**Background**

A start-up wants to automate order picking in small warehouses that people also work in. It needs a mobile order-picking manipulator: an arm with a vacuum gripper on a wheeled base. The robot drives to a shelf, finds an item, lifts it and puts it in a container that it carries. The first robots must be with pilot customers within months, and users' findings must go into the next ones. The firm will repair and alter every axis itself, without waiting for an outside arm maker.

**Goals**

- Lift items of 12.5 kg at up to 0.75 m from the arm's upright axis, and of 3.5 kg at up to 1.0 m. Item tops lie 0.6 to 1.4 m above the floor.
- Hold light items with a closed top face as small as 60 x 60 mm.
- Carry at least 70 litres of goods in a container that one person takes off by hand.
- Work 3 hours between charges, and charge without a person.
- Drive at 1.5 m/s on level floor.

**Constraints**

- Volume: 30 robots a year.
- With the arm in its driving position, pass along straight aisles 1.0 m wide and through doors 2.0 m high.
- Cross door sills 10 mm high.
- Total mass at most 250 kg.
- Tools mount on an ISO 9409-1-50-4-M6 face.
- Indoor use; the arm is protected to IP54.
- People walk on all sides. ISO 10218-1 and ISO 3691-4 apply. The robot must stop for a person, and must not tip over in a stop.
- After any stop, one person can push the robot clear.
- The base's electronics can be exchanged with the arm in place.

---

## What the loads ask

The heaviest item weighs 12.5 x 9.81 = 123 N. With the arm stretched level to 1.3 m it puts 160 N m on the shoulder. I estimate as much again for arm and tool, so 320 N m. A 4 kg item there gives 51 + 160 = 211 N m.

The heavy case would also endanger the base: I estimate that 311 N m tips it sideways. So the controller holds the arm's moment under 216 N m, a factor of 1.44. By estimate that allows 12.5 kg out to 0.85 m and 4 kg at 1.3 m.

## Where arm and container stand

| Layout | Result |
|---|---|
| Arm in the middle | About 275 mm remains behind the pedestal: 275 x 494 x 328 mm, or 45 l. Too small |
| Arm at the front, container behind | Container 510 x 494 x 328 mm inside, 82 l. Chosen |

The base is 800 x 580 mm. The arm's axis lies 272 mm ahead of its middle, and its foot stands 855 mm high. The container stands on the cabinet's deck. It is lifted 8 mm, so that its screw heads leave their holes, and slides out to the rear.

The pedestal is a 150 x 5 steel tube, 534 mm long. At 330 N m it bends by 330,000 x 534 / (210,000 x 10.2 million) = 0.00008 rad, or 0.1 mm at 1.3 m. An 80 x 5 tube would bend seven times as much.

## Keeping the drive wheels on the floor

Two drive wheels and four castors on one rigid frame would lose traction on a sill. So each drive wheel shares a rocker with a castor.

With the rockers in front, the support would end at their pivots, 135 mm ahead of the middle, and the arm stands 137 mm beyond that. They therefore go to the rear, and the castors under the arm are fixed to the chassis.

Each rocker carries five steel weights, 4.1 kg together. They lie ahead of the wheel, 492 mm from the trailing castor's contact, and the wheel lies 341 mm from it. The wheel gains 40 x 492 / 341 = 58 N.

## Six axes from three joint sizes

A bought arm would be quicker to start with, but the firm could not alter its joints. I build the joints round bought strain wave reducers (100:1) and frameless motors. Both leave a hollow middle for the harness.

| Axis | Worst load, N m | Reducer, average / peak | Motor needed at average* / rated | Brake slips at |
|---|---|---|---|---|
| Base, shoulder | 216 at the shoulder, 50 slewing at the base, both limited | 216 / 330 | 2.9 / 4.3 | 385 |
| Elbow | 150, forearm level | 140 / 200 | 1.8 / 2.4 | 250 |
| Wrists, tool down | 21 and their own weight | 32 / 54 | 0.42 / 0.5 | 80 |
| Drive wheel | 7 on level floor | 20 / 55 | geared unit | own brake |

*Average torque / 101 / an assumed efficiency of 0.75.

Elbow: the item gives 123 x 0.69 = 85 N m, and I estimate 65 for forearm, wrists and tool. The standard reducer of this size, with 108 N m on average and 150 at peak, could hold that but not accelerate it, so the elbow has the high-torque grade, which fits the same housing. Each pick goes one way empty. Starting and stopping add and take 50 N m with the item and 22 without it, so its average is at worst the cube root of (200³ + 100³ + 87³ + 43³) / 4, or 135 N m. That is only 4% under the 140 allowed and rests on the estimated 65, which is to be worked out from the model before release; if it grows, the elbow must accelerate more slowly. Wrist 1: the item and an estimated 3.4 kg of tool weigh 156 N, up to 0.134 m off the axis, which gives 21 N m. Wheel: 207 kg at 0.5 m/s² with 2% rolling drag needs 144 N, shared by two wheels of 100 mm radius.

A pin stops a toothed wheel on the motor shaft. Fixed rigidly, that wheel would send the rotor's whole inertia through the gear. It is therefore held between two bronze washers under a spring: 2 x 0.2 x 470 N x 20.3 mm = 3.8 N m, or 385 N m at the large joints. The reducer stands 650 for a moment.

The large joints meet in a two-piece clamp with two M4 screws, so the arm comes off quickly. Four pins carry the torque. The smaller joints have screw rings under a rubber band.

The upper arm is a 110 x 3 tube. At its ends, bored to 105, 330 N m gives 15 MPa.

## Gripping cartons of any size

One large cup would miss small items. Sixteen cups of 40 mm hold 42 N each, so 12.5 kg with a factor of two needs six. A valve in each cup shuts at 2 l/min when the cup is uncovered. Fifteen open cups take 30 l/min, and the pump delivers 32. That is a thin margin, so the four rows are opened in turn, at 8 l/min each.

## Pieces that need no long-lead tools

| Pieces | Material | Process, and what it asks |
|---|---|---|
| Six joint housings, elbow bend | A356 | Sand casting round one core; seats and ports machined. Die casting needs steel dies, too slow to change |
| Output flanges, bearing plates, foot, tool flange, tubes and fittings | 6061-T6 | Turning; bolt circles drilled |
| Rotor shafts | C45 | Turning; journals ground |
| Clamp halves | 7075-T6 | Turning, then milling to the split |
| Brake wheels; friction washers | Spring steel; phosphor bronze | Laser cutting from strip |
| Gripper body, top and adapter | 6061-T6 | Milling in two set-ups |
| Chassis, rockers, cabinet frame, weights | S235 | Laser cutting, with the rails and cross frames then bent; the column is sawn from tube and the rockers' bosses are turned; all but the weights welded, with critical holes finished afterwards |
| Panels, deck, container walls | 5052-H32 | Laser cutting; bending where needed; touched edges broken |
| Eight base covers | ABS | Vacuum forming; 6° of draft |
| Lids; bumpers, pod, sensor and camera mounts | ASA; PETG | Filament printing |
| Light guides | Acrylic | Laser cutting |

Motors, reducers, bearings, castors, battery, computers, scanners, sensors, pump, valves and cups are bought.

## Power, cables and stopping

A 48 V, 34 Ah battery feeds wheels and arm; contacts under the floor charge it at a dock. A power pair and a bus pair run through the hollow joints from board to board.

The gripper's USB and 24 V cable runs outside in a conduit, since its 15 mm plugs don't pass the wrists' cable bore of 10 mm. That limits the base to one turn, and the three wrists together to 190° from the driving position.

Two laser scanners at opposite corners see 275° each, through a gap between the upper and lower covers. Three stop buttons act on arm and wheels. The wheels get torque only while the arm is drawn in. Tool speed falls from 1 to 0.5 m/s as the arm's moment rises, so that by estimate a sudden stop heels the robot by 1.4° at most.

## Building and opening it

1. Weld and coat the chassis, rockers and cabinet frame.
2. Fit running gear, battery, electronics, top plate and covers.
3. Bolt on the cabinet frame; add its units, deck and panels.
4. Build each joint on the bench, then the arm from the foot outward.
5. Add the tool, draw the harness through, plug it in and close the lids.
6. Fit conduit, tool cable, pendant and container.

The base's covers pull off rubber bushes by hand. Behind the upper side covers, windows of 190 x 84 mm pass the largest unit, which is 178 mm long over its ears and 80 high.

## Checked against the brief

The model that follows still lacks the changes to base, battery, wheel brakes and base joint asked for below. All hold up its release.

| Target | Verdict |
|---|---|
| 12.5 kg at 0.75 m | Met by estimate at the shoulder, which carries it out to 0.85 m, and at the elbow, whose average torque is only 4% under its limit. Near 1.4 m the forearm lies level, and holding alone takes 150 N m of the elbow's peak of 200. The other 50 turn at most 10.5 kg m² at 4.8 rad/s², which gives the tool 3.3 m/s² |
| 3.5 kg at 1.0 m | Met by estimate: the arm itself gives 216 - 104 = 112 N m at 0.85 m and 160 at 1.3 m, so about 130 at 1.0 m. With 3.5 x 9.81 x 1.0 = 34 for the item that makes 164, under the 216 allowed |
| Tops 0.6 to 1.4 m high | Reached at both distances with the tool down: at worst the wrist lies 1.05 m from the shoulder, and the arm spans 1.18 m |
| 60 x 60 mm items | Met by calculation to 2 kg, on one cup with a factor of two; the shutting of the open cups' valves is to be tested |
| 70 l, taken off by hand | Volume met, 82 l. Empty it weighs about 7 kg; the mass of goods that one person may lift with it is to be agreed with the buyer and kept by the picking software |
| 3 h | Missed narrowly: 48 x 34 / 550 W = 2.97 h, and less as the battery ages. It takes a 48 Ah pack, replaced at 80% of its capacity: 48 x 48 x 0.8 / 550 W = 3.35 h, which leaves a tenth for errors in the estimated 550 W; this adds about 6 kg and needs a larger bay. The rear castors swing to 7 mm from the present pack's sides, so the bay is to be worked out together with the wider base |
| Charging without a person | Contacts provided; docking to be tested |
| 1.5 m/s | Met, 2.0 m/s: 200 mm wheels at 191 rpm |
| 1.0 m aisle, 2.0 m door | As drawn, the elbow reaches 355 mm from the centre line, so 710 mm; height about 1.8 m. The width is to be checked again with the wider base, which must leave room to steer |
| 10 mm sill | The rockers allow about 12 mm. From standstill a castor needs a push of 0.65 of its load; the drive tyres' grip is to be worked out against that, and climbing to be tested |
| 250 kg | Met, 195 kg estimated as drawn; the larger battery adds about 6, which leaves about 49 for the wider base |
| ISO tool face | Met: four M6 on 50 mm, recess 31.5 H7, rim 63 h8, pin hole 6 H7 |
| IP54, safety standards, stopping for people | To be tested, once the stop functions' performance levels and the stopping distance from 1.5 m/s are worked out |
| No tipping in a stop | Missed without the controller's limits: the heaviest item at full stretch gives 320 N m, and 311 tip the base sideways. It takes the wider base asked for below. With the limits: to be tested |
| Pushing clear | A button releases the wheel brakes; effort to be tested. Missed with a flat battery or the key off, since the button needs 24 V: the gear motors must get a hand release, which isn't in the model yet |
| Electronics exchanged with the arm on | Met, through the windows; the wheel drives come out after the units beside them |
| 30 a year, first units in months | No steel moulds or dies; dates to be confirmed |
| Own repair of every axis | Met: each joint opens at both ends, and its reducer and motor are bought parts. The stator is bonded in, so it is changed together with its housing |

Weak spots, all of them open:

- At 216 N m to the side, a pull of about 90 N at shoulder height can still lift the far wheels. Castors and drive wheels must stand further apart under a wider base, far enough for a person who leans on the arm; the width is to be worked out and tested, and costs reach into the shelf.
- Stability rests on the controller's limits. The base must also stand without them, with the heaviest item at full stretch: 320 N m.
- The joints have no hard stops, so the tool cable relies on software too. The base joint must get a stop that ends its one turn, and the wrists' shared limit is to be proved on the controller.

design.py (build123d, millimetres) builds the pieces and their assembly, and ends with product, the parts list, where each made piece names the folder of its shop programs. Its other words: bodies: what moves as one, the first standing still; joins: how the copies of a body hold; joints: a tree, each at 0 in the pose drawn; stops: copies that meet at the end of a range; couples: gears, screws, belts and cables; rolls: how it runs on the floor; cables: drawn only; order: each copy with the way it comes from, and how far; show: about six seconds of the product at work; along: threaded on before the wire is fixed; yearly: how many are made in a year; spec: the ratings, loads, sizes and flows of such a product; drives: what moves each axis; tools: tool points with their payload; tolerances: datums, sizes and fits that matter, by piece. Part 1 of 5:

FILE: design.py
"""Mobile order-picking manipulator: a wheeled base, a cabinet with a bin, a six-axis arm and a vacuum gripper."""

import functools
import math
from collections import namedtuple
from types import SimpleNamespace as Sizes

from build123d import *


# ---------------------------------------------------------------- sizes: arm
ARM_X, ARM_Z = 272, 855  # middle of the arm's mounting face
SHOULDER_HEIGHT, UPPER_ARM, FOREARM = 180.7, 612.7, 571.6
SHOULDER_OFFSET, ELBOW_OFFSET, WRIST_1_OFFSET, WRIST_2_OFFSET, WRIST_3_OFFSET = 176, 137, 135, 120, 116.6
BASE_ANGLE, UPPER_ANGLE, FORE_ANGLE, WRIST_ANGLE, TOOL_ANGLE = -20, 60, 166.5, 182, 22  # the three in the middle are slopes from level
JOINT_RANGE, ELBOW_RANGE = 360, 165  # each way from the controller's zero; the elbow's 360 is cut to where the wrist comes to the shoulder
BAND, LAND, RING_T, GLIDE_T = 12, 11, 1.5, 0.8  # an interface: its width, the port's land in it, the flat ring, the glide ring
FLAT_RING_W, FLAT_RING_WALL = BAND - 0.2, RING_T + 0.9  # drawn as made: its bore is 1.8 under the land that it is stretched over
WALL, LID_WALL, GASKET_T, BEND_WALL = 4, 2.4, 1.5, 4.5
PLAY, PORT_PLAY, TIGHT, BEARING_TIGHT = 0.04, 0.1, 0.02, 0.01  # on the diameter, but for the press fit's, which is on the radius: of a pilot or a bearing in its bore, of a spigot in its port, of a press fit, of a bearing on its shaft
SQUEEZE, LEAD_HOLE, LEAD_SLOT = 0.5, 7, 5  # of a foam gasket; for the split bush round a motor's leads, and the slot by which they come in with their plug on
GEAR_SCREWS, RATIO = 12, 101  # the flexspline is held and the circular spline is the output
BEARING_W, BEARING_RISE, SEAL_W = 7, 12, 4  # thin section ball bearings, lip seals
BEARING_DROP, PRELOAD_H, SPRING_SINK = 4, 1.2, 0.2  # the floating bearing under the deck, its wave spring, and how far a wave spring is drawn into what it presses
FLANGE_T, PLATE_T, BOARD_T, BOARD_RISE, BOARD_HOLE = 13, 6, 1.6, 20, 12
STAR_RISE, STAR_T, STAR_TEETH, STAR_DEPTH = 1.5, 2, 6, 5  # brake wheel
FRICTION_T, BRAKE_PIN = 1, 4  # the two washers between which the brake wheel slips; the pin that stops it
MOTOR_RING, OUTPUT_RING = (6, 10.5), (12, 17)  # encoder rings, from and to above the bearing plate
LEAD_ANGLE, NOTCH_ANGLE, NOTCH_R = 24, 164, 4  # where the motor's leads come up; the notches in a board's rim for the leads of brake and reader
POCKET_WALL, POCKET_GAP = 3, 17  # cored pockets round a wrist's stator: the wall to its seat, and the degrees to a post
FOOT_SCREW = (7, 8.5)  # screws of solenoid and reader: beyond the brake wheel, to each side


def joint_size(**given):
    """One size of joint. Its origin is where the barrel's axis meets the side port's; z points to the lid, x out of the port."""
    j = Sizes(**given)
    j.r = j.d / 2
    j.face = 1 - j.drop  # the gear's output face
    j.seat = j.face + j.spline_w + j.ring_w + j.brim  # where the gear sits in the housing
    j.floor = j.seat + j.bulkhead
    j.stack_z = j.floor + 1.5 + j.coil
    j.deck = j.stack_z + j.stack + j.coil + 5.5  # carries the bearing plate
    j.plate = j.deck + PLATE_T
    j.board = j.plate + BOARD_RISE
    j.boss = j.board + BOARD_T + j.lid_post
    j.flat = j.stator / 2 + 6  # the cables pass outside this
    j.post_angles = [j.first_post + 360 * k / j.posts for k in range(j.posts)]
    return j


# rated and peak are the reducer's permissible average and repeated peak torque; gear_nm is its torque at 2000 rpm for the rated life.
# The brake wheel slips at brake_nm = 2 faces x 0.2 x brake_spring x the washers' mean radius: 385, 250 and 80 N m at the joint, under the reducers' momentary 650, 370 and 110.
# The shoulder's is a fifth over its greatest load and no more, since the wheeled base has to stand it.
LARGE = joint_size(name="Large", d=151, drop=82, port=82, top=89, seam=59, slant=15, lid_edge=13, blend=8, posts=6, first_post=30, post_r=65, lid_post=30,
                   spigot=112, ring_screws=0, ring_screw=0,
                   gear=32, gear_d=142, gear_pcd=132, gear_screw=5, gear_screw_l=40, brim=4, ring_w=24, race_d=118, pitch_d=81.3, spline_d=110, spline_w=14, spline_pcd=100, spline_screw_l=30, bulkhead=8,
                   stator=115, stack=25, coil=6.5, air_d=87, slots=24, poles=28, shaft=40, neck=36, key=17, shaft_bore=31, tube=28, star=38, lead_r=50, core=2.2, board_hole=22, brake_angle=120,
                   motor_nm=4.3, kt=0.19, gear_nm=137, brake_nm=3.8, brake_spring=470, rated=216, peak=330, speed=120, gear_grams=2900, motor_grams=1290)
MEDIUM = joint_size(name="Medium", d=118, drop=64, port=61, top=72, seam=43, slant=18, lid_edge=11, blend=6, posts=4, first_post=45, post_r=49, lid_post=15,
                    spigot=106, ring_screws=12, ring_screw=3,
                    gear=25, gear_d=110, gear_pcd=102, gear_screw=4, gear_screw_l=35, brim=3.5, ring_w=21.5, race_d=91, pitch_d=63.5, spline_d=85, spline_w=10, spline_pcd=76, spline_screw_l=25, bulkhead=7,
                    stator=85, stack=23, coil=5.5, air_d=63, slots=18, poles=20, shaft=30, neck=27, key=12.7, shaft_bore=23, tube=20, star=30, lead_r=37, core=2.2, board_hole=BOARD_HOLE, brake_angle=90,
                    motor_nm=2.4, kt=0.125, gear_nm=87, brake_nm=2.5, brake_spring=400, rated=140, peak=200, speed=180, gear_grams=1440, motor_grams=650)
SMALL = joint_size(name="Small", d=90, drop=54, port=54, top=59, seam=31, slant=22, lid_edge=10, blend=5, posts=3, first_post=60, post_r=35.5, lid_post=15,
                   spigot=79, ring_screws=8, ring_screw=4,
                   gear=17, gear_d=80, gear_pcd=74, gear_screw=3, gear_screw_l=25, brim=3, ring_w=17, race_d=65, pitch_d=43.2, spline_d=60, spline_w=6.5, spline_pcd=52, spline_screw_l=20, bulkhead=6,
                   stator=60, stack=10, coil=4.5, air_d=43, slots=18, poles=20, shaft=20, neck=18, key=8.3, shaft_bore=15, tube=14, star=23, lead_r=26.5, core=1.7, board_hole=BOARD_HOLE, brake_angle=120,
                   motor_nm=0.5, kt=0.125, gear_nm=24, brake_nm=0.8, brake_spring=190, rated=32, peak=54, speed=180, gear_grams=520, motor_grams=190)
LONG_PORT = WRIST_1_OFFSET - SMALL.drop - BAND  # wrist 2's housing reaches further
BEND_R = ELBOW_OFFSET - MEDIUM.drop - BAND  # the forearm's elbow bend
RING_SCREW_L, RING_SINK = 10, 0.25  # countersunk screws under a flat ring, and how far they lie below its land

# Two-piece clamp of the large interfaces
LIP_R, NECK_R, LIP_TIP, LIP_ANGLE = 64, 60.5, 2.4, 15
LIP_ROOT = LIP_TIP + (LIP_R - NECK_R) * math.tan(math.radians(LIP_ANGLE))
CLAMP_T, CLAMP_GAP, CLAMP_SCREW_R, CLAMP_SEAT = 10.6, 1.2, 68.5, 7  # its two M4 are tightened to 2.5 N m, 3 kN; 2.2 kN keep the joint shut at 330 N m
CLAMP_POCKET, CLAMP_FILLET, CLAMP_DRAW = 8, 0.5, 0.5  # the pocket for the screw's head, the radius at its floor, and the room that the groove has to draw in
KEY_PIN, KEY_Z, KEY_ANGLES = (4, 10, 6), 2.9, (15, 105, 195, 255)  # pins in an output flange carry its torque into slots of the port, one way round only: diameter, length, depth
REAMER_ROOM = 1  # under a pin in a blind hole

# Foot: four M8 on a circle of 170, two dowels: one in a hole, one in a slot
FOOT_D, FOOT_RIM, FOOT_PCD, FOOT_SEAT, FOOT_POCKET = 190, 22, 170, 16, 18
FOOT_DOWEL, FOOT_DOWEL_DEPTH, FOOT_SLOT, SLOT_PLAY = 8, 9, 10, 0.06
FOOT_H = SHOULDER_HEIGHT - LARGE.drop - BAND

# Tubes, bored true at their ends, and their end fittings: the joint size that each meets, its tube, where the tube starts, and the angle of the pin that clocks it
UPPER_TUBE, FORE_TUBE = Sizes(d=110, wall=3, bored=105, conduit=91), Sizes(d=85, wall=2, bored=81.8, conduit=86)
SHOULDER_END, ELBOW_END = Sizes(j=LARGE, tube=UPPER_TUBE, nose=38, pin=0), Sizes(j=MEDIUM, tube=UPPER_TUBE, nose=22, pin=0)
BEND_END, WRIST_END = Sizes(j=MEDIUM, tube=FORE_TUBE, nose=31, pin=0), Sizes(j=SMALL, tube=FORE_TUBE, nose=18, pin=180)
UPPER_TUBE.start, FORE_TUBE.start = LARGE.port + SHOULDER_END.nose, BEND_R + BEND_END.nose
UPPER_TUBE.length = UPPER_ARM - MEDIUM.port - ELBOW_END.nose - UPPER_TUBE.start
FORE_TUBE.length = FOREARM - SMALL.port - WRIST_END.nose - FORE_TUBE.start
BOND_L, BOND_GAP, BOND_WALL, TUBE_PIN = 25, 0.1, 3, (4, 6)  # a fitting's spigot in its tube: length, glue line, wall; the pin through both, under a strap
TOOL_CABLE, CABLE_SOCKET, CABLE_PLUG = 6, (16, 3, 9), (15, 22, 28)  # M12 (IEC 61076-2-101) at both ends. Socket: panel thread, collar, nose; angled plug: diameter, height of its outlet over the collar, reach
STRAP_W, STRAP_IN, CONDUIT_D, CONDUIT_PITCH = 20, 12, 29, 11
# The corners of the conduit's way along each tube, in the link's frame, and the radius of its bends
UPPER_TUBE.route, UPPER_TUBE.bends = [(123, 0, -UPPER_TUBE.conduit), (542, 0, -UPPER_TUBE.conduit), (574, 22, -120), (622, 56, -87)], 36
FORE_TUBE.route, FORE_TUBE.bends = [(0, -12, -73), *[(x, 0, sag - FORE_TUBE.conduit) for x, sag in ((55, 0), (140, 0), (260, 15), (445, 0), (502, 0))]], 120
CONDUIT_SLACK = [(650, 78, -76), (675, 185, -115), (742, 190, -56), (688, 120, -20)]  # its loop behind the elbow, in the upper arm's frame
# From its plug on the pedestal the tool cable hangs into the far pocket, and rises outside the base and shoulder joints to the conduit
SHOULDER_SLACK = [(322, 138, 680), (300, 165, 600), (200, 175, 600), (200, 255, 600), (345, 255, 610), (375, 185, 790), (385, 60, 890), (385, -50, 960)]
SHOULDER_TURN = [(92, 75, -80), (101, 0, -UPPER_TUBE.conduit)]  # its last corners, in the upper arm's frame

# ---------------------------------------------------------------- sizes: tool
TOOL_DROP = WRIST_3_OFFSET - SMALL.drop - BAND  # from the tool housing's land down to the flange face
TOOL_BODY, TOOL_WALL, TOOL_WEB = 44, 3, (13, 18)
SENSOR_D, SENSOR_H, SENSOR_PCD, SENSOR_PILOT, SENSOR_PINS = 60, 21, 44, (16, 2), ((15, 0), (0, 22))  # a pilot and a pin at each of its ends
TOOL_BOARD_R, TOOL_POST_R, TOOL_SPACER, SOCKET_WINDOW = 35.5, 31, (3.2, 6, 2), (31, 10)  # the tool board on the web; the hole for the socket's lead
TOOL_BOARD_Z, TOOL_POSTS = TOOL_SPACER[2] - TOOL_WEB[0], (90, 210, 330)
ISO_D, ISO_PCD, ISO_PILOT, ISO_PIN = 63, 50, 31.5, 6  # ISO 9409-1-50-4-M6
SOCKET_Z = -16
BRACKET_T, BRACKET_D, CAMERA_X, CAMERA, CAMERA_SCREWS = 3, 76, 138, (25, 90, 25), 45
ADAPTER_D, ADAPTER_T, ADAPTER_TAB, ADAPTER_PCD, ADAPTER_BORE = 71, 14, (58, 32), 58, 25
ADAPTER_RECESS = (36, 11)
GRIPPER_W, GRIPPER_L, GRIPPER_R, GRIPPER_TOP_T, GRIPPER_H = 184, 264, 12, 10, 53
GRIPPER_SHIFT = 14  # its middle lies so far off the flange, away from the camera
GRIPPER_WAIST, GRIPPER_TAPER, GRIPPER_FLOOR = 6, (4, 34), 5  # it draws in by the waist in two arcs, from and to below its rim
COVE_ANGLE = 2 * math.atan2(GRIPPER_WAIST, GRIPPER_TAPER[1] - GRIPPER_TAPER[0])
COVE_R = (GRIPPER_TAPER[1] - GRIPPER_TAPER[0]) / 2 / math.sin(COVE_ANGLE)
GRIPPER_ROOM, GRIPPER_STEPS, GRIPPER_SCREWS = (168, 248, 21), ((5, 13), (3.5, 18), (2, 22), (1, 25)), (84, 124)  # the room follows the taper in steps: so much wider, so deep
GRIPPER_SKIN, GRIPPER_PAD, GRIPPER_RIB = 1.5, (-42, 53, 3), (37, 3)  # the top's skin; under the adapter from, to and thickness; its two ribs' place and width
CUP_D, CUP_PITCH, CHANNEL = 40, (46, 73), (12, 1.5)
WELL_L = 57  # between its cups a channel is as deep as the pockets
RELIEF, EXHAUST_Y, SHIM = (27, 60, 3.5), 100, (3.2, 7, GASKET_T - SQUEEZE)  # pockets between the channels; the pump's outlet holes; stops in the gasket
FLOOR_RELIEFS, PLATE_RELIEFS = ((-6, 118), (-102, -18)), ((17, 99), (-77, -35))  # between the middle channels, from and to
CUP_THREAD = GRIPPER_FLOOR - CHANNEL[1]
G_1_8 = (9.73, 0.907)  # ISO 228 G1/8
MANIFOLD_T, PUMP, PUMP_AT, VALVE_Y, VALVE_H = 2.5, (96, 84, 46), (0, 58), -92, 28
# The pump's two diaphragms of 42, at a stroke of 4 and 3600 rpm, sweep 40 l/min and deliver 32. A cup's flow valve shuts at 2 l/min: fifteen open cups take 30, and the rows are opened in turn, at 8 each
GRIPPER_Z = -BRACKET_T - ADAPTER_T - GRIPPER_TOP_T  # its body's rim, from the flange face
MANIFOLD_Z = GRIPPER_Z - GRIPPER_H + GRIPPER_FLOOR + GASKET_T - SQUEEZE

# ---------------------------------------------------------------- sizes: base
BASE_L, BASE_W, BASE_H, CORNER_R = 800, 580, 300, 56
CORNER_X, CORNER_Y = BASE_L / 2 - CORNER_R, BASE_W / 2 - CORNER_R
TOP_PLATE_T, COVER_WALL, COVER_STEP, COVER_EDGE, COVER_BLEND, COVER_DRAFT = 6, 3, 5, 6, 3, 6
UNDER_TOP = BASE_H - TOP_PLATE_T
SKIRT_Z, LOWER_BAND, LEDGE_Z, UPPER_BAND, UPPER_LEDGE_Z = 54, (131, 177), 184, (219, 274), UNDER_TOP - 1
# A cover's raised middle: half widths below and above, and how far its ends spread
LOWER_SIDE, LOWER_END = Sizes(upper=False, end=False, middle=(178, 202), spread=18, screws=150), Sizes(upper=False, end=True, middle=(84, 108), spread=5, screws=70)
UPPER_SIDE, UPPER_END = Sizes(upper=True, end=False, middle=(198, 210), spread=12, screws=150, lamp=266), Sizes(upper=True, end=True, middle=(102, 109), spread=3, screws=97, lamp=152)
COVER_SCREW_IN, COVER_FLOAT = 24, 0.5  # room under the lamps takes up the scatter of the formed wall
COVER_BUSH, KEYHOLE_SLOT = (9.5, 14, 1), 8  # a cover's keyholes snap over rubber bushes, whose screws stay in: neck, flange and its thickness; the way in to the keyhole
BUSH_WASHER = (4.3, 14, 1)  # under a bush that an upper cover hangs on
COVER_BUSHES = {"Upper cover bush": (4, COVER_WALL + 0.5), "Lower cover bush": (5, COVER_WALL), "Skirt bush": (5, COVER_WALL + 2)}  # the screw, and the length of the neck
SKIRT_POST_X, SKIRT_POST_IN, SKIRT_POST, OUTRIGGER_W = 112, 10, (5.3, 10, 16), 40  # two more bushes on posts hold a side skirt's lower edge off the drive wheel
GUIDE_Z = LEDGE_Z + COVER_BUSH[2]
LAMP, LAMP_Z, LAMP_STEM = (44, 23, 1.5), 237, 12
PROXIMITY_SIDE, PROXIMITY_END, PROXIMITY_OUT, PROXIMITY_WINDOW = 262, 150, 37, 10  # the sensors look through holes in the band's underside
PROXIMITY_D, PROXIMITY_L, PROXIMITY_TILT, PROXIMITY_BACK = 8, 22, 45, 8  # aimed outward, clear of the castors' swing; the lens lies so far behind its hole
HOLDER_W, HOLDER_L = 14, 20
WHEEL_ARCH = (146, 18, 29)  # over each castor the band's underside is cut back: length, the cut's width, depth
BUMPER_H, BUMPER_W, BUMPER_LEG = 16, 22, 118
GUIDE_T, GUIDE_W, LED_W, GUIDE_SIDE, GUIDE_END = 3, 42, 6, 470, 290
FRONT_WINDOW, FRONT_CAMERA, CAMERA_TILTS = (188, 36), (391, 47, 256), {"Upward": 20, "Downward": -20}  # the middle of each camera's face; together they see 49 degrees up and down
MOUNT_W, MOUNT_X, MOUNT_FOOT, MOUNT_SCREWS, MOUNT_WALL = 58, (313, 331, 341), 5, (320, 12), 4  # a camera's mount: its foot's heel, its back, its neck under the cover's ledge
FINGER_NOTCH = (196, 18, 5)  # in the lower edge of an upper side cover: length, the cut's width, height
POD, POD_Z, POD_WALL, POD_CHEEK, POD_BUTTON_Z, POD_PITCH = (-388, -318, 150, 228), (178.5, 198), 3, (22, 20), 187.5, 17  # the base's controls, which stay under the scanners' plane
POD_CONTROLS = ("Main key switch", "Power button", "Reset button", "Brake release button")
CHARGE_X, CHARGE_PLATE, CHARGE_PAD, CHARGE_BODY, CHARGE_SCREW_Y = 140, (60, 130, 2.5), (44, 40, 0.5), (40, 90, 20), 56  # docking contacts under the floor
SERVICE_WINDOW, SERVICE_X, SERVICE_Z = (190, 84, 6), 153, 229  # in the rails, behind the upper side covers: power module, computer and safety controller come out through them
KEY_WINDOW, KEY_WINDOW_AT = (64, 46, 10), (80, 218)  # in the ends: a hexagon key reaches those units' outer screws
CHASSIS_T, CHASSIS_Y, CHASSIS_X, CLEARANCE, CHASSIS_FLOOR_T = 6, 150, 195, 28, 4
CHASSIS_DECK = LEDGE_Z - COVER_WALL  # its top
CHASSIS_LOW, CHASSIS_HIGH = CLEARANCE + CHASSIS_FLOOR_T, CHASSIS_DECK - CHASSIS_T
RAIL_X, RAIL_Y, RAIL_BEND, RAIL_HOLE_Y, MODULE_BOLT_X, TOP_SCREW_X = 265, 214, 8, 194, 235, 110
WHEEL_D, WHEEL_W, TRACK, HUB_D, HUB_WEB, HUB_PCD, HUB_PILOT = 200, 38, 403, 170, (-1.5, 6.5), 54, 30
DRIVE_D, DRIVE_FLANGE, DRIVE_PCD, DRIVE_L = 90, (118, 8), 104, 158
BOGIE_Y, BOGIE_T, BOGIE_TAIL, BOGIE_NOSE, PIVOT_X, AXLE_D, BOSS_Y, BOSS_D, BUSH = 162, 10, 190, 248, -135, 25, (158, 205), 42, (28, 16.5, 35, 1.5)
BOGIE_SWING, AXLE_WASHER, AXLE_FLANGE, AXLE_PCD = (-3.6, 2.2), (8.4, 32, 3), (68, 6), 54
WEIGHT, WEIGHT_AT, WEIGHTS = (90, 98, 12), (151, 101), 5
CASTOR_X, CASTOR_Y, CASTOR_D, CASTOR_W, CASTOR_H, CASTOR_TRAIL, CASTOR_PLATE, CASTOR_HOLES, CASTOR_SEAT_T = 303, 188, 125, 32, 155, 38, 82, 64, 12
CASTOR_PLATE_T = 4
BATTERY, BATTERY_X, BATTERY_SCREWS = (285, 160, CHASSIS_HIGH - CHASSIS_LOW - 4), -197, (120, 55)
BATTERY_NOSE = BATTERY_X + BATTERY[0] / 2
CRADLE_T, CRADLE_W, CRADLE_L, BATTERY_SOCKET = 10, 18, 110, (18, 56, 22)
SCANNER_AT, SCANNER_SCREWS = (333, 223), ((-54, -20), (-20, -54))
CABLE_WINDOW, HARNESS_AT, MOTOR_WINDOW, MOTOR_WINDOW_X, WINDOW_R = (60, 36), (-100, -25), (70, 80), -10, 10

# ---------------------------------------------------------------- sizes: cabinet
PANEL_T, PANEL_Y, PANEL_X, PANEL_BEND, PANEL_ROLL, PANEL_RETURN = 2, 283, 393, 8, 50, 18
DECK_Z, DECK_T, RIM_Z, RIM_X, RIM_R = 588, 3, 718, 155, 85
PANEL_SCREWS_X, PANEL_SCREWS_Z, END_SCREW_Y, SEAM_SCREW_Y = (-365, -311, -104, 104, 311), (329, 552), 230, 12
STRIP, STRIP_AT = (560, 22, 1.5), (14, 440)
FLOOR_T, FRAME_T, FRAME_X, FRAME_FLANGE, FRAME_BEND = 6, 3, (-381, 343), 32, 3
FLOOR_Z, FRAME_TOP, FRAME_Y = BASE_H + FLOOR_T, DECK_Z - DECK_T, PANEL_Y - PANEL_T - FRAME_T
DECK_SCREW_IN, DECK_SCREWS_Y, CABLE_PORT_Z, GUSSET_T, SEAM_POST = 21, (-215, -140, 140, 215), 400, 5, (44, 5)
COLUMN, COLUMN_WALL, COLUMN_R, COLUMN_PLATE_T = 150, 5, 10, 15
SEAM_GAP, CROSS_PORT, GROMMET_D = 0.3, (36, 56, 14), 16  # to each side of a seam between panels; the cables' holes
PEDESTAL, PEDESTAL_BEND, PEDESTAL_SCREW_Y = (204, 226), 2, 90
PANEL_HOLE, STOP_COLLAR = 16.25, (16.2, 36, 1.5)  # for a stop button or a socket; the collar under the button
FRONT_STOP_Y, FAR_STOP_X, FAR_SOCKET_X, PEDESTAL_CONTROLS_Z = -50, -55, 50, 790  # fixed stop buttons on the pedestal's front and far side, and the tool cable's socket
FAN_AT, FAN, FAN_HOLES, FILTER_T = (55, 387), (80, 25), 71.5, 2.5  # it blows in through the far side panel, onto the arm controller
VENT_W, VENT_PITCH, OUTLET_SLOTS = 6, 10, (-235, 14, 56)  # the air leaves by slots further back: their middle, number and length
PENDANT_WINDOW, PENDANT_LIFT = (24, 44), 20  # the pendant's cables rise in it when it is lifted off its hanger
BIN_X, BIN_L, BIN_W, BIN_H, BIN_T, BIN_FLOOR_T, BIN_POST = -110, 516, 500, 328, 3, 3, 12
BIN_SIDE_SCREWS, BIN_END_SCREWS = (23, 167, 311), (95, 239)
SLOT_W, SLOT_PITCH, SIDE_SLOTS, END_SLOTS, HAND_HOLE = 10, 74, (24, 236, 27), (48, 310), (162, 128, 274, 305)
PENDANT, PENDANT_Z, PENDANT_SHELL, PENDANT_BEZEL, PENDANT_RIM = (300, 238), 343, 22, 10, 12
SCREEN, SCREEN_Y, STOP_AT, POWER_AT, PANEL_NUT_T = (256, 170), 101, (-42, 212), (18, 214), 3
PENDANT_SCREWS, STUD_X, STUD_Y, HANGER, HANGER_GAP, HANGER_SCREW_X = (143.5, (40, 190)), 55, 190, (150, 44, 3), 6, 25
BUFFER, BUFFER_AT = (16, HANGER_GAP + HANGER[2]), (110, 25)  # behind the pendant's lower edge
USB_X, USB_Z, USB_D = 115, 12, 12  # the capped socket on the pendant's shoulder
RELIEF_LEADS = {"gripper": [(0, 3)], "pendant": [(2, 6), (-3, 3)]}  # the cables that a strain relief grips: place, diameter

# Bought electronics: what it is, length, width, height, grams, where it stands
Unit = namedtuple("Unit", "bought l w h grams places")
BASE_UNITS = {"Base computer": Unit("fanless navigation computer 24 V 45 W", 150, 120, 55, 1300, [(165, 72)]),
              "Safety controller": Unit("safety controller 24 V, two-channel stop, scanner, encoder and arm-home inputs, torque-off, safeguard and reduced-speed outputs", 130, 90, 70, 700, [(175, -80)]),
              "Wheel servo drive": Unit("brushless servo drive 48 V 30 A peak with brake output", 110, 70, 35, 380, [(-2, 95), (-2, -95)]),
              "Power module": Unit("power module 48 V 60 A with fuses, two drive contactors, charge contactor, power latch and 24 V 10 A converter", 150, 110, 80, 1500, [(-165, 75)]),
              "Brake release relay": Unit("relay module 24 V with two force-guided changeover contacts of 3 A, a signal contact and freewheel diodes", 60, 45, 40, 110, [(-165, -95)])}
CABINET_UNITS = {"Arm controller": Unit("caseless DC arm controller 48 V 615 W with separate 24 V logic supply, braking resistor, and safety board with safe-home output, safeguard and reduced-speed inputs", 450, 170, 150, 4300, [(-105, 95)]),
                 "Converter": Unit("DC converter 48 V to 24 V 240 W", 160, 100, 45, 900, [(-250, -115)]),
                 "Vision computer": Unit("fanless vision computer 24 V 40 W", 150, 110, 55, 1200, [(-45, -115)]),
                 "Stop relay": Unit("two-channel safety relay with monitored reset, 1 s off-delay, 48 V 25 A contactors and fuses of 15 and 7.5 A", 80, 70, 75, 600, [(105, -115)])}
UNIT_EAR, UNIT_EAR_T, TERMINAL_ROW = 14, 3, 0.9

# Metric threads: pitch, clearance hole, cap head's diameter, key
METRIC = {3: (0.5, 3.4, 5.5, 2.5), 4: (0.7, 4.5, 7, 3), 5: (0.8, 5.5, 8.5, 4), 6: (1, 6.6, 10, 5), 8: (1.25, 9, 13, 6), 10: (1.5, 11, 16, 8)}
NUTS, HEX_HEADS = {4: (7, 3.2), 5: (8, 4.7), 10: (16, 8.4)}, {5: (8, 3.5), 6: (10, 4)}  # across flats, height
EDGE_BREAK = 0.3  # on the cut edges that a hand meets
UP, DOWN = (0, 0, 1), (0, 0, -1)
ON_FLOOR, HANGING = (Align.CENTER, Align.CENTER, Align.MIN), (Align.CENTER, Align.CENTER, Align.MAX)


# ---------------------------------------------------------------- sketches and holes
def polar(r, angle, *rest):
    return (r * math.cos(math.radians(angle)), r * math.sin(math.radians(angle)), *rest)


def bolt_circle(pcd, count, z, start=0):
    return [polar(pcd / 2, start + 360 * k / count, z) for k in range(count)]


def corners(x, y, *rest):
    return [(a * x, b * y, *rest) for a in (-1, 1) for b in (-1, 1)]


def chamfered(points):
    """A closed outline in which (r, z, c) is a corner chamfered by c."""
    out = []
    for k, (r, z, *c) in enumerate(points):
        for other in (points[k - 1], points[(k + 1) % len(points)]) if c else ():
            share = c[0] / math.dist((r, z), other[:2])
            out.append((r + (other[0] - r) * share, z + (other[1] - z) * share))
        out += [] if c else [(r, z)]
    return out


def rounded(points):
    """A face in which (x, y, r) is a corner of radius r."""
    face = Face(Wire.make_polygon([p[:2] for p in points]))
    for x, y, r in (p for p in points if len(p) == 3):
        face = face.fillet_2d(r, [face.vertices().sort_by_distance((x, y, 0))[0]])
    return face if face.normal_at().Z > 0 else -face


def oblong(x0, x1, y0, y1, r=0):
    return rounded([(x, y, r) if r else (x, y) for x, y in ((x0, y0), (x1, y0), (x1, y1), (x0, y1))])


def symmetric(half):
    """An outline from its right half."""
    return [*half, *[(-x, *rest) for x, *rest in reversed(half)]]


def section(points):
    """The half section of a round piece, to be revolved about z."""
    return Face(Wire.make_polygon([(r, 0, z) for r, z in chamfered(points)]))


def ring(inner, outer, low, high, edge=0):
    return section([(r, z, edge) if edge and r else (r, z) for r, z in ((inner, low), (outer, low), (outer, high), (inner, high))])


def facing(at, way):
    """The place of a screw or a drill that goes in at a point, along a way."""
    return Plane(at, z_dir=-Vector(way)).location


# thread: (diameter, pitch, length); sink: a countersink's diameter; seat: a counterbore's (diameter, depth)
Bore = namedtuple("Bore", "at way d depth thread sink seat reamed through", defaults=(None, 0, None, False, True))


def clearance(points, way, size, depth, sunk=False, seat=0):
    return [Bore(p, way, METRIC[size][1], depth, sink=2.24 * size * sunk, seat=(METRIC[size][2] + 1, seat) if seat else None) for p in points]


def tapped(points, way, size, length, through=False, pitch=None):
    pitch = pitch or METRIC[size][0]
    return [Bore(p, way, round((size - pitch) * 10 + 0.01) / 10, length + (0 if through else 2.5 * pitch), (size, pitch, length), through=through) for p in points]


def bore_section(hole):
    r, over = hole.d / 2, 0.6
    wall = [(r, over), (r, -hole.depth - over * hole.through)]
    if hole.thread:
        major, length = hole.thread[0] / 2, hole.thread[2]
        wall = [(major, over), (major, -length - over)] if hole.through else [(major, over), (major, -length), (r, -length), wall[1]]
    elif hole.sink:
        wall[:1] = [(hole.sink / 2 + over, over), (r, r - hole.sink / 2)]
    elif hole.seat:
        wall[:1] = [(hole.seat[0] / 2, over), (hole.seat[0] / 2, -hole.seat[1]), (r, -hole.seat[1])]
    return section([(0, over), *wall, (0, wall[-1][1] - (0 if hole.through else 0.6 * r))])


def drill(holes):
    """Cuts the holes from the piece that is being built."""
    add([Solid.revolve(bore_section(h), 360, Axis.Z).moved(facing(h.at, h.way)) for h in holes], mode=Mode.SUBTRACT)


def turned(profile, holes=()):
    with BuildPart() as piece:
        revolve(section(profile), Axis.Z)
        if holes:
            drill(holes)
    return piece.part


def rims(face):
    """The edges of a face's outline and of its windows, without those of round holes."""
    return [edge for wire in face.wires() if len(wire.edges()) > 1 for edge in wire.edges()]


def plate(outline, thickness, holes=(), broken=False):
    with BuildPart() as piece:
        extrude(outline, thickness, dir=UP)
        if broken:
            chamfer([edge for face in piece.faces().filter_by(Plane.XY) for edge in rims(face)], EDGE_BREAK)
        if holes:
            drill(holes)
    return piece.part


# ---------------------------------------------------------------- interfaces between joints
# A mouth has its origin where the port's land begins, and z points out of the port.
def port_mouth(length):
    return Plane((length, 0, 0), x_dir=UP, z_dir=(1, 0, 0))


def ring_angles(j):
    return [360 * (k + 0.5) / j.ring_screws for k in range(j.ring_screws)]


def land_holes(j, mouth=Plane.XY):
    """Countersunk holes through a port's land."""
    r = j.r - RING_T
    holes = [(mouth.from_local_coords(polar(r, a, LAND / 2)), mouth.from_local_coords(polar(-1, a, 0)) - mouth.origin) for a in ring_angles(j)]
    return [Bore(tuple(at), tuple(way), METRIC[j.ring_screw][1], r - j.spigot / 2, sink=2.24 * j.ring_screw + 2 * RING_SINK) for at, way in holes]


def spigot_holes(j, z, through=False):
    """The threads that those screws go into."""
    return [h for a in ring_angles(j) for h in tapped([polar(j.spigot / 2 - PORT_PLAY / 2, a, z)], polar(-1, a, 0), j.ring_screw, 7 if through else 7.5, through)]


def port_lip(j):
    """A port's outside beyond its shoulder, and the mouth of its bore: a land for screws, or a lip for the clamp."""
    if j.ring_screws:
        return [(j.r - RING_T, 0), (j.r - RING_T, LAND, 0.3), (j.spigot / 2, LAND, 0.4)]
    middle = LAND / 2
    return [(NECK_R, 0), (NECK_R, middle - LIP_ROOT), (LIP_R, middle - LIP_TIP), (LIP_R, middle), (j.spigot / 2, middle, 0.5)]


def spigot(j, low=0):
    """The outside of what goes into a port."""
    r, middle = j.spigot / 2 - PORT_PLAY / 2, LAND / 2
    if j.ring_screws:
        return [(r, low, 0.6)]
    return [(r, low, 0.6), (r, middle), (LIP_R, middle), (LIP_R, middle + LIP_TIP), (NECK_R, middle + LIP_ROOT)]


def key_holes(j):
    return [] if j.ring_screws else [Bore(polar(j.spigot / 2 - PORT_PLAY / 2, a, KEY_Z), polar(-1, a, 0), KEY_PIN[0], KEY_PIN[2] + REAMER_ROOM, reamed=True, through=False) for a in KEY_ANGLES]


def key_slots():
    """Their floor, in a clamped port."""
    with BuildSketch() as slots:
        with Locations(*[Rot(0, 0, a) * Pos(NECK_R, 0) for a in KEY_ANGLES]):
            Rectangle(16, KEY_PIN[0] + 0.1)
    return Pos(0, 0, KEY_FLOOR) * slots.sketch


KEY_FLOOR = KEY_Z - KEY_PIN[0] / 2 - 0.4


def make_flat_ring(j):
    with BuildPart() as band:
        revolve(ring(j.r - FLAT_RING_WALL, j.r, 0, FLAT_RING_W), Axis.Z)
    return band.part


def glide_ring_outline(j):
    with BuildSketch() as outline:
        Circle(j.r - FLAT_RING_WALL - 0.1)
        Circle(max(j.spigot / 2 + 0.3, j.gear_d / 2 - 2), mode=Mode.SUBTRACT)
    return outline.sketch


def make_glide_ring(j):
    return plate(glide_ring_outline(j), GLIDE_T)


def clamp_pocket():
    """For the screw's head, open to the outside. The band runs on behind the head and on both sides of it."""
    with BuildPart(mode=Mode.PRIVATE) as pocket:
        with BuildSketch(Plane.XZ.offset(-CLAMP_SEAT)), Locations((CLAMP_SCREW_R + CLAMP_POCKET / 2, 0)):
            SlotCenterToCenter(CLAMP_POCKET, CLAMP_POCKET)
        extrude(amount=-LARGE.r)
        fillet(pocket.faces().sort_by(Axis.Y)[0].edges(), CLAMP_FILLET)
    return pocket.part


def clamp_outline():
    with BuildSketch() as outline:
        Circle(LARGE.r - RING_T)
        Circle(NECK_R + CLAMP_DRAW, mode=Mode.SUBTRACT)
        with Locations((0, CLAMP_GAP / 2)):
            Rectangle(LARGE.d, LARGE.d, align=(Align.CENTER, Align.MAX), mode=Mode.SUBTRACT)
    return outline.sketch


def clamp_groove():
    bottom = LIP_TIP - CLAMP_DRAW * math.tan(math.radians(LIP_ANGLE))
    return [(NECK_R, -LIP_ROOT), (LIP_R + CLAMP_DRAW, -bottom), (LIP_R + CLAMP_DRAW, bottom), (NECK_R, LIP_ROOT)]


def clamp_holes():
    return clearance([(CLAMP_SCREW_R, CLAMP_SEAT, 0)], (0, -1, 0), 4, CLAMP_SEAT - CLAMP_GAP / 2) + tapped([(-CLAMP_SCREW_R, CLAMP_GAP / 2, 0)], (0, 1, 0), 4, 10)


def make_clamp_half():
    with BuildPart() as half:
        extrude(clamp_outline(), CLAMP_T / 2, both=True)
        revolve(section(clamp_groove()), Axis.Z, mode=Mode.SUBTRACT)
        add(clamp_pocket(), mode=Mode.SUBTRACT)
        drill(clamp_holes())
    return half.part


# ---------------------------------------------------------------- joint housings and lids
def seam_plane(j, lift=0):
    """The slanted face between a housing and its lid."""
    normal = Vector(-math.sin(math.radians(j.slant)), 0, math.cos(math.radians(j.slant)))
    return Plane(Vector(0, 0, j.seam) + normal * lift, x_dir=(normal.Z, 0, -normal.X), z_dir=normal)


def housing_bore(j):
    """The barrel's inside from the output end up: gear seat, seal seat, stator seat, deck."""
    seal, coils, stator = j.shaft / 2 + 6, j.stator / 2 - 1.2, j.stator / 2 + 0.03
    return [(j.gear_d / 2, -j.drop, 0.5), (j.gear_d / 2, j.seat), (seal, j.seat, 0.5), (seal, j.seat + SEAL_W), (seal - 1.5, j.seat + SEAL_W), (seal - 1.5, j.floor),
            (coils, j.floor), (coils, j.stack_z), (stator, j.stack_z), (stator, j.deck, 0.5), (j.r - WALL, j.deck), (j.r - WALL, j.top)]


def housing_skin(j, port, low, high):
    """Barrel and side port, blended."""
    with BuildPart() as skin:
        revolve(ring(0, j.r, low, high), Axis.Z)
        with Locations(Plane.YZ):
            Cylinder(j.r - 0.5, port, align=ON_FLOOR)
        fillet([e for e in skin.edges() if e.geom_type not in (GeomType.LINE, GeomType.CIRCLE)], j.blend)
    return skin.part


def port_room(j, port):
    """The cored room between the port and the barrel, through which the cables come."""
    with BuildPart() as room:
        with Locations(Plane.YZ.offset(0.55 * j.r)):
            if j is not MEDIUM:
                Cylinder(j.r - 5.5, port - 6 - 0.55 * j.r, align=ON_FLOOR)
            Cylinder(j.spigot / 2 - 3, port + LAND - 0.55 * j.r, align=ON_FLOOR)
        with BuildSketch(Plane.XY.offset(j.stack_z + 5)):  # the barrel round the gear, and a web that ties it to the port
            Circle(j.r + 1)
            Rectangle(port - 3, 0.8 * j.r, align=(Align.MIN, Align.CENTER))
        extrude(amount=-j.d, mode=Mode.SUBTRACT)
        with BuildSketch(Plane.XY.offset(j.deck + 3)):  # the barrel round the motor
            Circle(j.r + 1)
            with Locations((j.flat, 0)):
                Rectangle(j.d, j.d, align=(Align.MIN, Align.CENTER), mode=Mode.SUBTRACT)
        extrude(amount=-j.d, mode=Mode.SUBTRACT)
    return room.part


def stator_pockets(j, top):
    """Cored between the posts of a wrist's housing, to keep the end of the arm light."""
    inner, outer, floor = j.stator / 2 + POCKET_WALL, j.r - WALL - 2, j.stack_z
    with BuildPart() as pockets:
        with BuildSketch(Plane.XY.offset(floor)):
            for post in j.post_angles[:-1]:
                SlotArc(Edge.make_circle((inner + outer) / 2, start_angle=post + POCKET_GAP, end_angle=post + 360 / j.posts - POCKET_GAP), outer - inner)
        extrude(amount=top - floor, dir=UP)
    return pockets.part


def housing_holes(j, port):
    gear = tapped(bolt_circle(j.gear_pcd, GEAR_SCREWS, j.seat, 15), UP, j.gear_screw, j.gear_screw_l - j.ring_w - j.brim + 1.5)
    return gear + tapped([polar(j.post_r, a, j.deck) for a in j.post_angles], DOWN, 3, 7.5) + land_holes(j, port_mouth(port))


def make_housing(j, port):
    mouth = port_mouth(port)
    with BuildPart() as housing:
        add(housing_skin(j, port + 20, -j.drop, j.top))
        split(bisect_by=mouth, keep=Keep.BOTTOM)
        revolve(mouth * section([(0, 0), *port_lip(j)[:-1], (0, port_lip(j)[-1][1])]), Axis.X)
        add(port_room(j, port), mode=Mode.SUBTRACT)
        revolve(mouth * section([(0, -0.5 * (j is LARGE)), (j.spigot / 2, -0.5 * (j is LARGE)), port_lip(j)[-1], (j.r, port_lip(j)[-1][1]), (j.r, BAND), (0, BAND)]), Axis.X, mode=Mode.SUBTRACT)
        revolve(section([(0, -j.drop - 1), (j.r, -j.drop - 1), (j.r, -j.drop), *housing_bore(j), (0, j.top)]), Axis.Z, mode=Mode.SUBTRACT)
        split(bisect_by=seam_plane(j), keep=Keep.BOTTOM)
        if j is SMALL:
            add(stator_pockets(j, j.deck + 1), mode=Mode.SUBTRACT)
        if not j.ring_screws:
            extrude(mouth * key_slots(), LAND, mode=Mode.SUBTRACT)
        drill(housing_holes(j, port))
    return housing.part


def lid_gasket_outline(j):
    stretch = 1 / math.cos(math.radians(j.slant))
    with BuildSketch() as outline:
        Ellipse(j.r * stretch, j.r)
        Ellipse((j.r - 3) * stretch, j.r - 3, mode=Mode.SUBTRACT)
    return outline.sketch


def make_lid_gasket(j):
    return plate(lid_gasket_outline(j), GASKET_T)


def lid_section(j, inset):
    return Plane.XZ * rounded([(0, 0), (j.r + 0.3 - inset, 0), (j.r - 1 - inset, j.top - inset, j.lid_edge - inset), (0, j.top - inset)])


def make_lid(j):
    posts = [polar(j.post_r, a, j.boss) for a in j.post_angles]
    with BuildPart() as lid:
        with BuildPart():  # the bead along its rim
            Cylinder(j.r + 0.8, j.top, align=ON_FLOOR)
            split(bisect_by=seam_plane(j, GASKET_T - SQUEEZE + 3.5), keep=Keep.BOTTOM)
        revolve(lid_section(j, 0), Axis.Z)
        with BuildPart(mode=Mode.SUBTRACT):
            revolve(lid_section(j, LID_WALL), Axis.Z)
            split(bisect_by=seam_plane(j), keep=Keep.TOP)
        split(bisect_by=seam_plane(j, GASKET_T - SQUEEZE), keep=Keep.TOP)
        with BuildPart():  # the screws' bosses
            with Locations(*posts):
                Cylinder(4.8, j.top - j.boss, align=ON_FLOOR)
            revolve(lid_section(j, 1), Axis.Z, mode=Mode.INTERSECT)
        drill(clearance([(x, y, j.top) for x, y, _ in posts], DOWN, 3, j.top - j.boss, seat=j.top - j.boss - 3))
    return lid.part


# ---------------------------------------------------------------- inside a joint
def rotor_shaft_profile(j):
    r, low, wave, rotor, top = j.shaft / 2, j.face - BEARING_W, j.face + j.spline_w, j.stack_z + j.stack + 2, j.plate + MOTOR_RING[1]
    seat, shoulder = r + BEARING_TIGHT / 2, j.plate + STAR_RISE - FRICTION_T
    return [(j.shaft_bore / 2, low, 0.3), (seat, low, 0.5), (seat, j.face), (r + 1 + TIGHT, j.face, 0.3), (r + 1 + TIGHT, wave), (r + 2.5, wave, 0.5), (r + 2.5, j.stack_z - 3), (r + 2.97, j.stack_z - 2), (r + 2.97, rotor),
            (r + 5, rotor, 0.3), (r + 5, rotor + 2, 0.3), (r + 1.5, rotor + 2), (r + 1.5, j.deck - BEARING_DROP), (seat, j.deck - BEARING_DROP), (seat, shoulder, 0.2),
            (j.neck / 2, shoulder), (j.neck / 2, top, 0.3), (j.shaft_bore / 2, top, 0.3)]


def shaft_thread(j):
    """Diameter, pitch, from and to."""
    return j.neck, 1, j.plate + MOTOR_RING[1], j.plate + MOTOR_RING[0] - 0.5


def make_rotor_shaft(j):
    with BuildPart() as shaft:
        revolve(section(rotor_shaft_profile(j)), Axis.Z)
        with Locations((j.key, 0, j.plate + STAR_RISE - FRICTION_T)):
            Box(j.neck, j.neck, j.neck, align=(Align.MIN, Align.CENTER, Align.MIN), mode=Mode.SUBTRACT)  # the flat drives the two friction washers
    return shaft.part


def cable_tube_profile(j):
    r, low, step = j.tube / 2, j.face - FLANGE_T, j.plate + OUTPUT_RING[0]
    top = j.plate + OUTPUT_RING[1]
    return [(r - 2, low - 1.5, 0.5), (r + 2, low - 1.5, 0.3), (r + 2, low), (r + TIGHT, low), (r + TIGHT, low + 5), (r - 0.1, low + 6), (r - 0.1, step), (r - 0.72, step), (r - 0.72, top, 0.3), (r - 2, top, 0.3)]


def make_cable_tube(j):
    return turned(cable_tube_profile(j))


def bearing_seat(j):
    return (j.shaft + BEARING_RISE + PLAY) / 2


def output_flange_profile(j):
    """Its origin is the mouth of the port that it goes into."""
    rim, pocket = (j.spigot / 2 - PORT_PLAY / 2 if j.ring_screws else NECK_R), bearing_seat(j)
    return [(j.tube / 2, 0, 0.5), *spigot(j), (rim, FLANGE_T + 2, 0.3), (j.spline_d / 2, FLANGE_T + 2, 0.4), (j.spline_d / 2, FLANGE_T), (pocket, FLANGE_T, 0.4),
            (pocket, FLANGE_T - BEARING_W), (pocket - 2, FLANGE_T - BEARING_W), (pocket - 2, FLANGE_T - BEARING_W - 1), (j.tube / 2, FLANGE_T - BEARING_W - 1, 0.3)]


def output_flange_holes(j):
    return clearance(bolt_circle(j.spline_pcd, GEAR_SCREWS, 0), UP, j.gear_screw, FLANGE_T, seat=j.gear_screw + 1) + spigot_holes(j, LAND / 2) + key_holes(j)


def make_output_flange(j):
    return turned(output_flange_profile(j), output_flange_holes(j))


def bearing_plate_profile(j):
    pocket, low = bearing_seat(j), j.deck - BEARING_DROP
    return [(pocket, low, 0.4), (pocket + 4, low, 0.3), (pocket + 4, j.deck), (j.r - WALL - PLAY / 2, j.deck, 0.6), (j.r - WALL - PLAY / 2, j.plate, 0.3),
            (pocket - 2, j.plate, 0.3), (pocket - 2, low + BEARING_W + PRELOAD_H), (pocket, low + BEARING_W + PRELOAD_H)]


def beside_star(j, angle):
    """Where the solenoid or the reader stands: on the bearing plate, at the brake wheel's rim."""
    return Rot(0, 0, angle) * Pos(j.star, 0, j.plate)


def foot_screws(j, angle, rise=0):
    return [tuple((beside_star(j, angle) * Pos(FOOT_SCREW[0], side * FOOT_SCREW[1], rise)).position) for side in (-1, 1)]


def bearing_plate_holes(j):
    return (clearance([polar(j.post_r, a, j.plate) for a in j.post_angles], DOWN, 3, PLATE_T) + [Bore(polar(j.lead_r, LEAD_ANGLE, j.plate), DOWN, LEAD_HOLE, PLATE_T)]
            + tapped(foot_screws(j, j.brake_angle) + foot_screws(j, -j.brake_angle), DOWN, 3, PLATE_T, True))


def make_bearing_plate(j):
    with BuildPart() as shield:
        revolve(section(bearing_plate_profile(j)), Axis.Z)
        split(bisect_by=Plane.YZ.offset(j.flat), keep=Keep.BOTTOM)
        with Locations(polar(j.lead_r, LEAD_ANGLE, j.deck)):
            Box(j.r, LEAD_SLOT, PLATE_T, align=(Align.MIN, Align.CENTER, Align.MIN), mode=Mode.SUBTRACT)
        drill(bearing_plate_holes(j))
    return shield.part


def make_lead_bush():
    r = LEAD_HOLE / 2
    return turned([(r - 1.1, 1), (r + 0.8, 1), (r + 0.8, 0), (r, 0), (r, -PLATE_T), (r + 0.4, -PLATE_T), (r - 0.4, -PLATE_T - 1), (r - 1.1, -PLATE_T - 1)])


def brake_wheel_outline(j):
    with BuildSketch() as outline:
        Circle(j.star)
        with PolarLocations(j.star + 2, STAR_TEETH):
            RectangleRounded(2 * STAR_DEPTH + 4, 0.65 * j.star, 2.5, mode=Mode.SUBTRACT)
        Circle(j.neck / 2 + 0.1, mode=Mode.SUBTRACT)  # round: only friction turns it
    return outline.sketch


def friction_washer_outline(j):
    with BuildSketch() as outline:
        Circle(j.neck / 2 + 4.5)
        with BuildSketch(mode=Mode.SUBTRACT):
            Circle(j.neck / 2 + 0.08)
            split(bisect_by=Plane.YZ.offset(j.key + 0.08), keep=Keep.BOTTOM)
    return outline.sketch


def make_friction_washer(j):
    return plate(friction_washer_outline(j), FRICTION_T)


def make_brake_wheel(j):
    return plate(brake_wheel_outline(j), STAR_T)


def board_rim(j):
    return j.r - WALL - 1


def board_outline(j):
    """A large board's hole is a slot, which leaves the harness room to twist."""
    with BuildSketch() as outline:
        Circle(board_rim(j))
        with Locations((j.flat - 2, 0)):
            Rectangle(j.d, j.d, align=(Align.MIN, Align.CENTER), mode=Mode.SUBTRACT)
        if j.board_hole > BOARD_HOLE:
            SlotOverall(j.board_hole, BOARD_HOLE, mode=Mode.SUBTRACT)
        else:
            Circle(BOARD_HOLE / 2, mode=Mode.SUBTRACT)
        with Locations(*[polar(j.post_r, a) for a in j.post_angles]):
            Circle(1.6, mode=Mode.SUBTRACT)
        with Locations(*[polar(board_rim(j), side * NOTCH_ANGLE) for side in (-1, 1)]):
            Circle(NOTCH_R, mode=Mode.SUBTRACT)
    return outline.sketch


# A mated plug: how far its wires leave ahead of its socket's middle and above the board, and their pitch. Those that lie flat look along x.
# Over its corners an XT30 plug measures 11.4 and a Micro-Fit 9.2, so that a finished lead passes the board's hole and the cable tube (24, 16 and 10)
Plug = namedtuple("Plug", "name ahead high pitch")
XT30, MICRO_FIT, MR30 = Plug("XT30PW", 21, 2.6, 5), Plug("Micro-Fit", 13.5, 3, 3), Plug("MR30PW", 17, 2.6, 3.5)
VH, PH, ZH, GH = Plug("VH", 0, 16.5, 3.96), Plug("PH", 0, 8, 2), Plug("ZH", 0, 5.5, 1.5), Plug("GH", 0, 7.3, 1.25)

FLAT_GH, FLAT_PH = Plug("GH", 4.5, 2.2, 1.25), Plug("PH", 6, 2.7, 2)
MICRO_FIT_PEG = (0.35, 3)  # its socket's peg: ahead of the middle, diameter
TOOL_PLUGS = {"tube": (MICRO_FIT, -26, -4), "tube bus": (FLAT_GH, -17, 9), "sensor": (FLAT_GH, 0, 17.5), "socket": (FLAT_PH, 17, 0)}


def board_plugs(j):
    """Each plug and the middle of its socket. All are on the board's top, in reach once the lid is off."""
    return {"tube": (XT30, -38, 0) if j is LARGE else (MICRO_FIT, -25.5, -1.5), "port": (MICRO_FIT, 13.5, -1.5) if j is SMALL else (XT30, 21, -1.5),
            "tube bus": (GH, -37, 12) if j is LARGE else (GH, -21.3, 7.4), "port bus": (GH, 15.5, -12.5), "motor": (VH, 24.2, 14) if j is SMALL else (MR30, 22.5, 23.6), "brake": (PH, -27, 14.5), "reader": (ZH, -28, -14.5)}


def make_drive_board(j):
    pegs = [Bore((x + MICRO_FIT_PEG[0], y, BOARD_T), DOWN, MICRO_FIT_PEG[1], BOARD_T) for kind, x, y in board_plugs(j).values() if kind is MICRO_FIT]
    return plate(board_outline(j), BOARD_T, pegs)


def gear_flange_holes(j):
    return clearance(bolt_circle(j.gear_pcd, GEAR_SCREWS, j.seat, 15), DOWN, j.gear_screw, j.brim + j.ring_w)


def make_flexspline(j):
    r, outer = j.pitch_d / 2, j.gear_d / 2 - PLAY / 2
    return turned([(r - 0.6, j.face + 1), (r, j.face + 1), (r, j.seat - 0.6), (j.race_d / 2, j.seat - 0.6), (j.race_d / 2, j.seat - j.brim), (outer, j.seat - j.brim), (outer, j.seat, 0.6), (r - 0.6, j.seat)], gear_flange_holes(j))


def make_roller_outer_ring(j):
    low, high, r = j.face + j.spline_w, j.seat - j.brim, j.race_d / 2 + 0.2
    middle = (low + high) / 2
    return turned([(r, low), (j.gear_d / 2 - 0.1, low, 0.5), (j.gear_d / 2 - 0.1, high), (r, high), (r, middle + 2), (r + 2, middle), (r, middle - 2)], gear_flange_holes(j))


def roller_ring_holes(j):
    return tapped(bolt_circle(j.spline_pcd, GEAR_SCREWS, j.face + j.spline_w), UP, j.gear_screw, 2.2 * j.gear_screw)


def make_roller_inner_ring(j):
    low, high, r = j.face + j.spline_w, j.seat - j.brim, j.race_d / 2 - 0.2
    middle = (low + high) / 2
    return turned([(j.pitch_d / 2 + 1.2, low), (r, low), (r, middle - 2), (r - 2, middle), (r, middle + 2), (r, high - 0.5), (j.pitch_d / 2 + 1.2, high - 0.5)], roller_ring_holes(j))


def make_circular_spline(j):
    r, top = j.spline_d / 2 - PLAY / 2, j.face + j.spline_w
    return turned([(j.pitch_d / 2 + 0.2, j.face), (r, j.face, 0.6), (r, top), (j.pitch_d / 2 + 0.2, top)], clearance(bolt_circle(j.spline_pcd, GEAR_SCREWS, j.face), UP, j.gear_screw, j.spline_w))


def make_wave_generator(j):
    r, outer, low, top = j.shaft / 2 + 1, j.pitch_d / 2 - 0.8, j.face + 1, j.face + j.spline_w
    race = outer - 0.08 * j.pitch_d
    return turned([(r, low), (race, low), (race, low + 1), (outer - 1, low + 1), (outer - 1, low), (outer, low), (outer, top), (outer - 1, top), (outer - 1, top - 1), (race, top - 1), (race, top), (r, top, 0.6)])


def make_stator(j):
    with BuildPart() as stack:
        revolve(ring(j.air_d / 2, j.stator / 2, j.stack_z, j.stack_z + j.stack, 0.5), Axis.Z)
        with Locations((0, 0, j.stack_z)), PolarLocations(j.air_d / 2, j.slots):
            Box(2.4, 1.2, j.stack, align=ON_FLOOR, mode=Mode.SUBTRACT)  # slot mouths
    return stack.part


def make_windings(j):
    with BuildPart() as coils:
        for low in (j.stack_z - j.coil, j.stack_z + j.stack):
            revolve(ring(j.air_d / 2 + 1.3, j.stator / 2 - 2.2, low, low + j.coil, 1.2), Axis.Z)
    return coils.part


def make_rotor(j):
    r, outer, low, high = j.shaft / 2 + 3, j.air_d / 2 - 0.6, j.stack_z - 2, j.stack_z + j.stack + 2
    hollow = [(r + 3, low), (r + 3, high - 5), (outer - 7, high - 5), (outer - 7, low)] if outer - r > 12 else []
    with BuildPart() as rotor:
        revolve(section([(r, low), *hollow, (outer, low), (outer, high), (r, high, 0.6)]), Axis.Z)
        with Locations((0, 0, low)), PolarLocations(outer, j.poles):
            Box(4, 0.6, high - low, align=ON_FLOOR, mode=Mode.SUBTRACT)  # between the magnets
    return rotor.part


def make_ring(inner, outer, height, edge=0):
    """Encoder rings, washers and sleeves, by their diameters."""
    with BuildPart() as piece:
        revolve(ring(inner / 2, outer / 2, 0, height, edge), Axis.Z)
    return piece.part


def ball_track(r, reach):
    """The row of balls, drawn as a ridge of the inner ring that runs in the outer ring's groove"""
    return [(r, BEARING_W / 2 - reach), (r + reach, BEARING_W / 2), (r, BEARING_W / 2 + reach)]


def make_inner_ring(j):
    bore, land = j.shaft / 2, j.shaft / 2 + 2.8
    return turned([(bore, 0, 0.5), (land, 0, 0.5), *ball_track(land, 1.8), (land, BEARING_W, 0.5), (bore, BEARING_W, 0.5)])


def make_outer_ring(j):
    land, rim = j.shaft / 2 + 3.2, (j.shaft + BEARING_RISE) / 2
    return turned([(rim, 0, 0.5), (land, 0, 0.5), *ball_track(land, 1.45), (land, BEARING_W, 0.5), (rim, BEARING_W, 0.5)])


def make_shaft_seal(j):
    """Its lip and its rim are drawn free, a little into shaft and seat."""
    r = j.shaft / 2 + 2.5
    return turned([(r - 0.2, 0.5), (r + 1.2, 0.5), (r + 1.2, 2.5), (r + 2.4, 2.5), (r + 2.4, 0), (r + 3.6, 0), (r + 3.6, SEAL_W, 0.5), (r + 0.5, SEAL_W), (r - 0.2, 1.5)])


BRAKE_SPRING_Z = STAR_RISE + STAR_T + FRICTION_T


def wave_ring(inner, outer, height, t):
    """A flat wire ring with four waves."""
    rims = [Edge.make_spline([polar(d / 2, a, (height - t) * math.cos(math.radians(2 * a)) ** 2) for a in range(0, 360, 15)], periodic=True) for d in (inner, outer)]
    with BuildPart() as spring:
        extrude(Face.make_surface_from_curves(*rims), t, dir=UP)
    return spring.part


def make_wave_spring(j):
    return wave_ring(j.neck + 0.5, j.neck + 8, MOTOR_RING[0] - BRAKE_SPRING_Z + SPRING_SINK, 0.8)


def make_preload_spring(j):
    return wave_ring(j.shaft + 7, j.shaft + BEARING_RISE - 0.4, PRELOAD_H + SPRING_SINK, 0.4)


def make_motor_encoder(j):
    """Its hub is the nut that presses the brake spring on the friction washers. It is locked where the brake wheel slips at its torque."""
    return make_ring(j.neck, 2 * j.star - 16, MOTOR_RING[1] - MOTOR_RING[0], 0.4)


def make_output_encoder(j):
    return make_ring(j.tube - 1.4, 2 * j.star - 16, OUTPUT_RING[1] - OUTPUT_RING[0], 0.5)


def stand():
    """The foot and post that the solenoid and the reader have alike."""
    with BuildPart() as piece:
        with Locations((FOOT_SCREW[0], 0)):
            Box(8, 24, 2, align=ON_FLOOR)
            Box(8, 9, 15, align=ON_FLOOR)
        drill(clearance([(FOOT_SCREW[0], side * FOOT_SCREW[1], 2) for side in (-1, 1)], DOWN, 3, 2))
    return piece.part


def make_brake_solenoid():
    """Drawn with power on: the pin stands clear above the brake wheel."""
    with BuildPart() as solenoid:
        add(stand())
        with Locations((-1.8, 0, 6)):
            Cylinder(5.5, 11, align=ON_FLOOR)
            Cylinder(BRAKE_PIN / 2, 1.8, align=HANGING)
    return solenoid.part


def make_encoder_reader():
    with BuildPart() as reader:
        add(stand())
        with Locations((-7.6, 0, MOTOR_RING[0] + 0.5)):
            Box(11, 9, OUTPUT_RING[1] - MOTOR_RING[0] - 0.5, align=(Align.MIN, Align.CENTER, Align.MIN))
    return reader.part
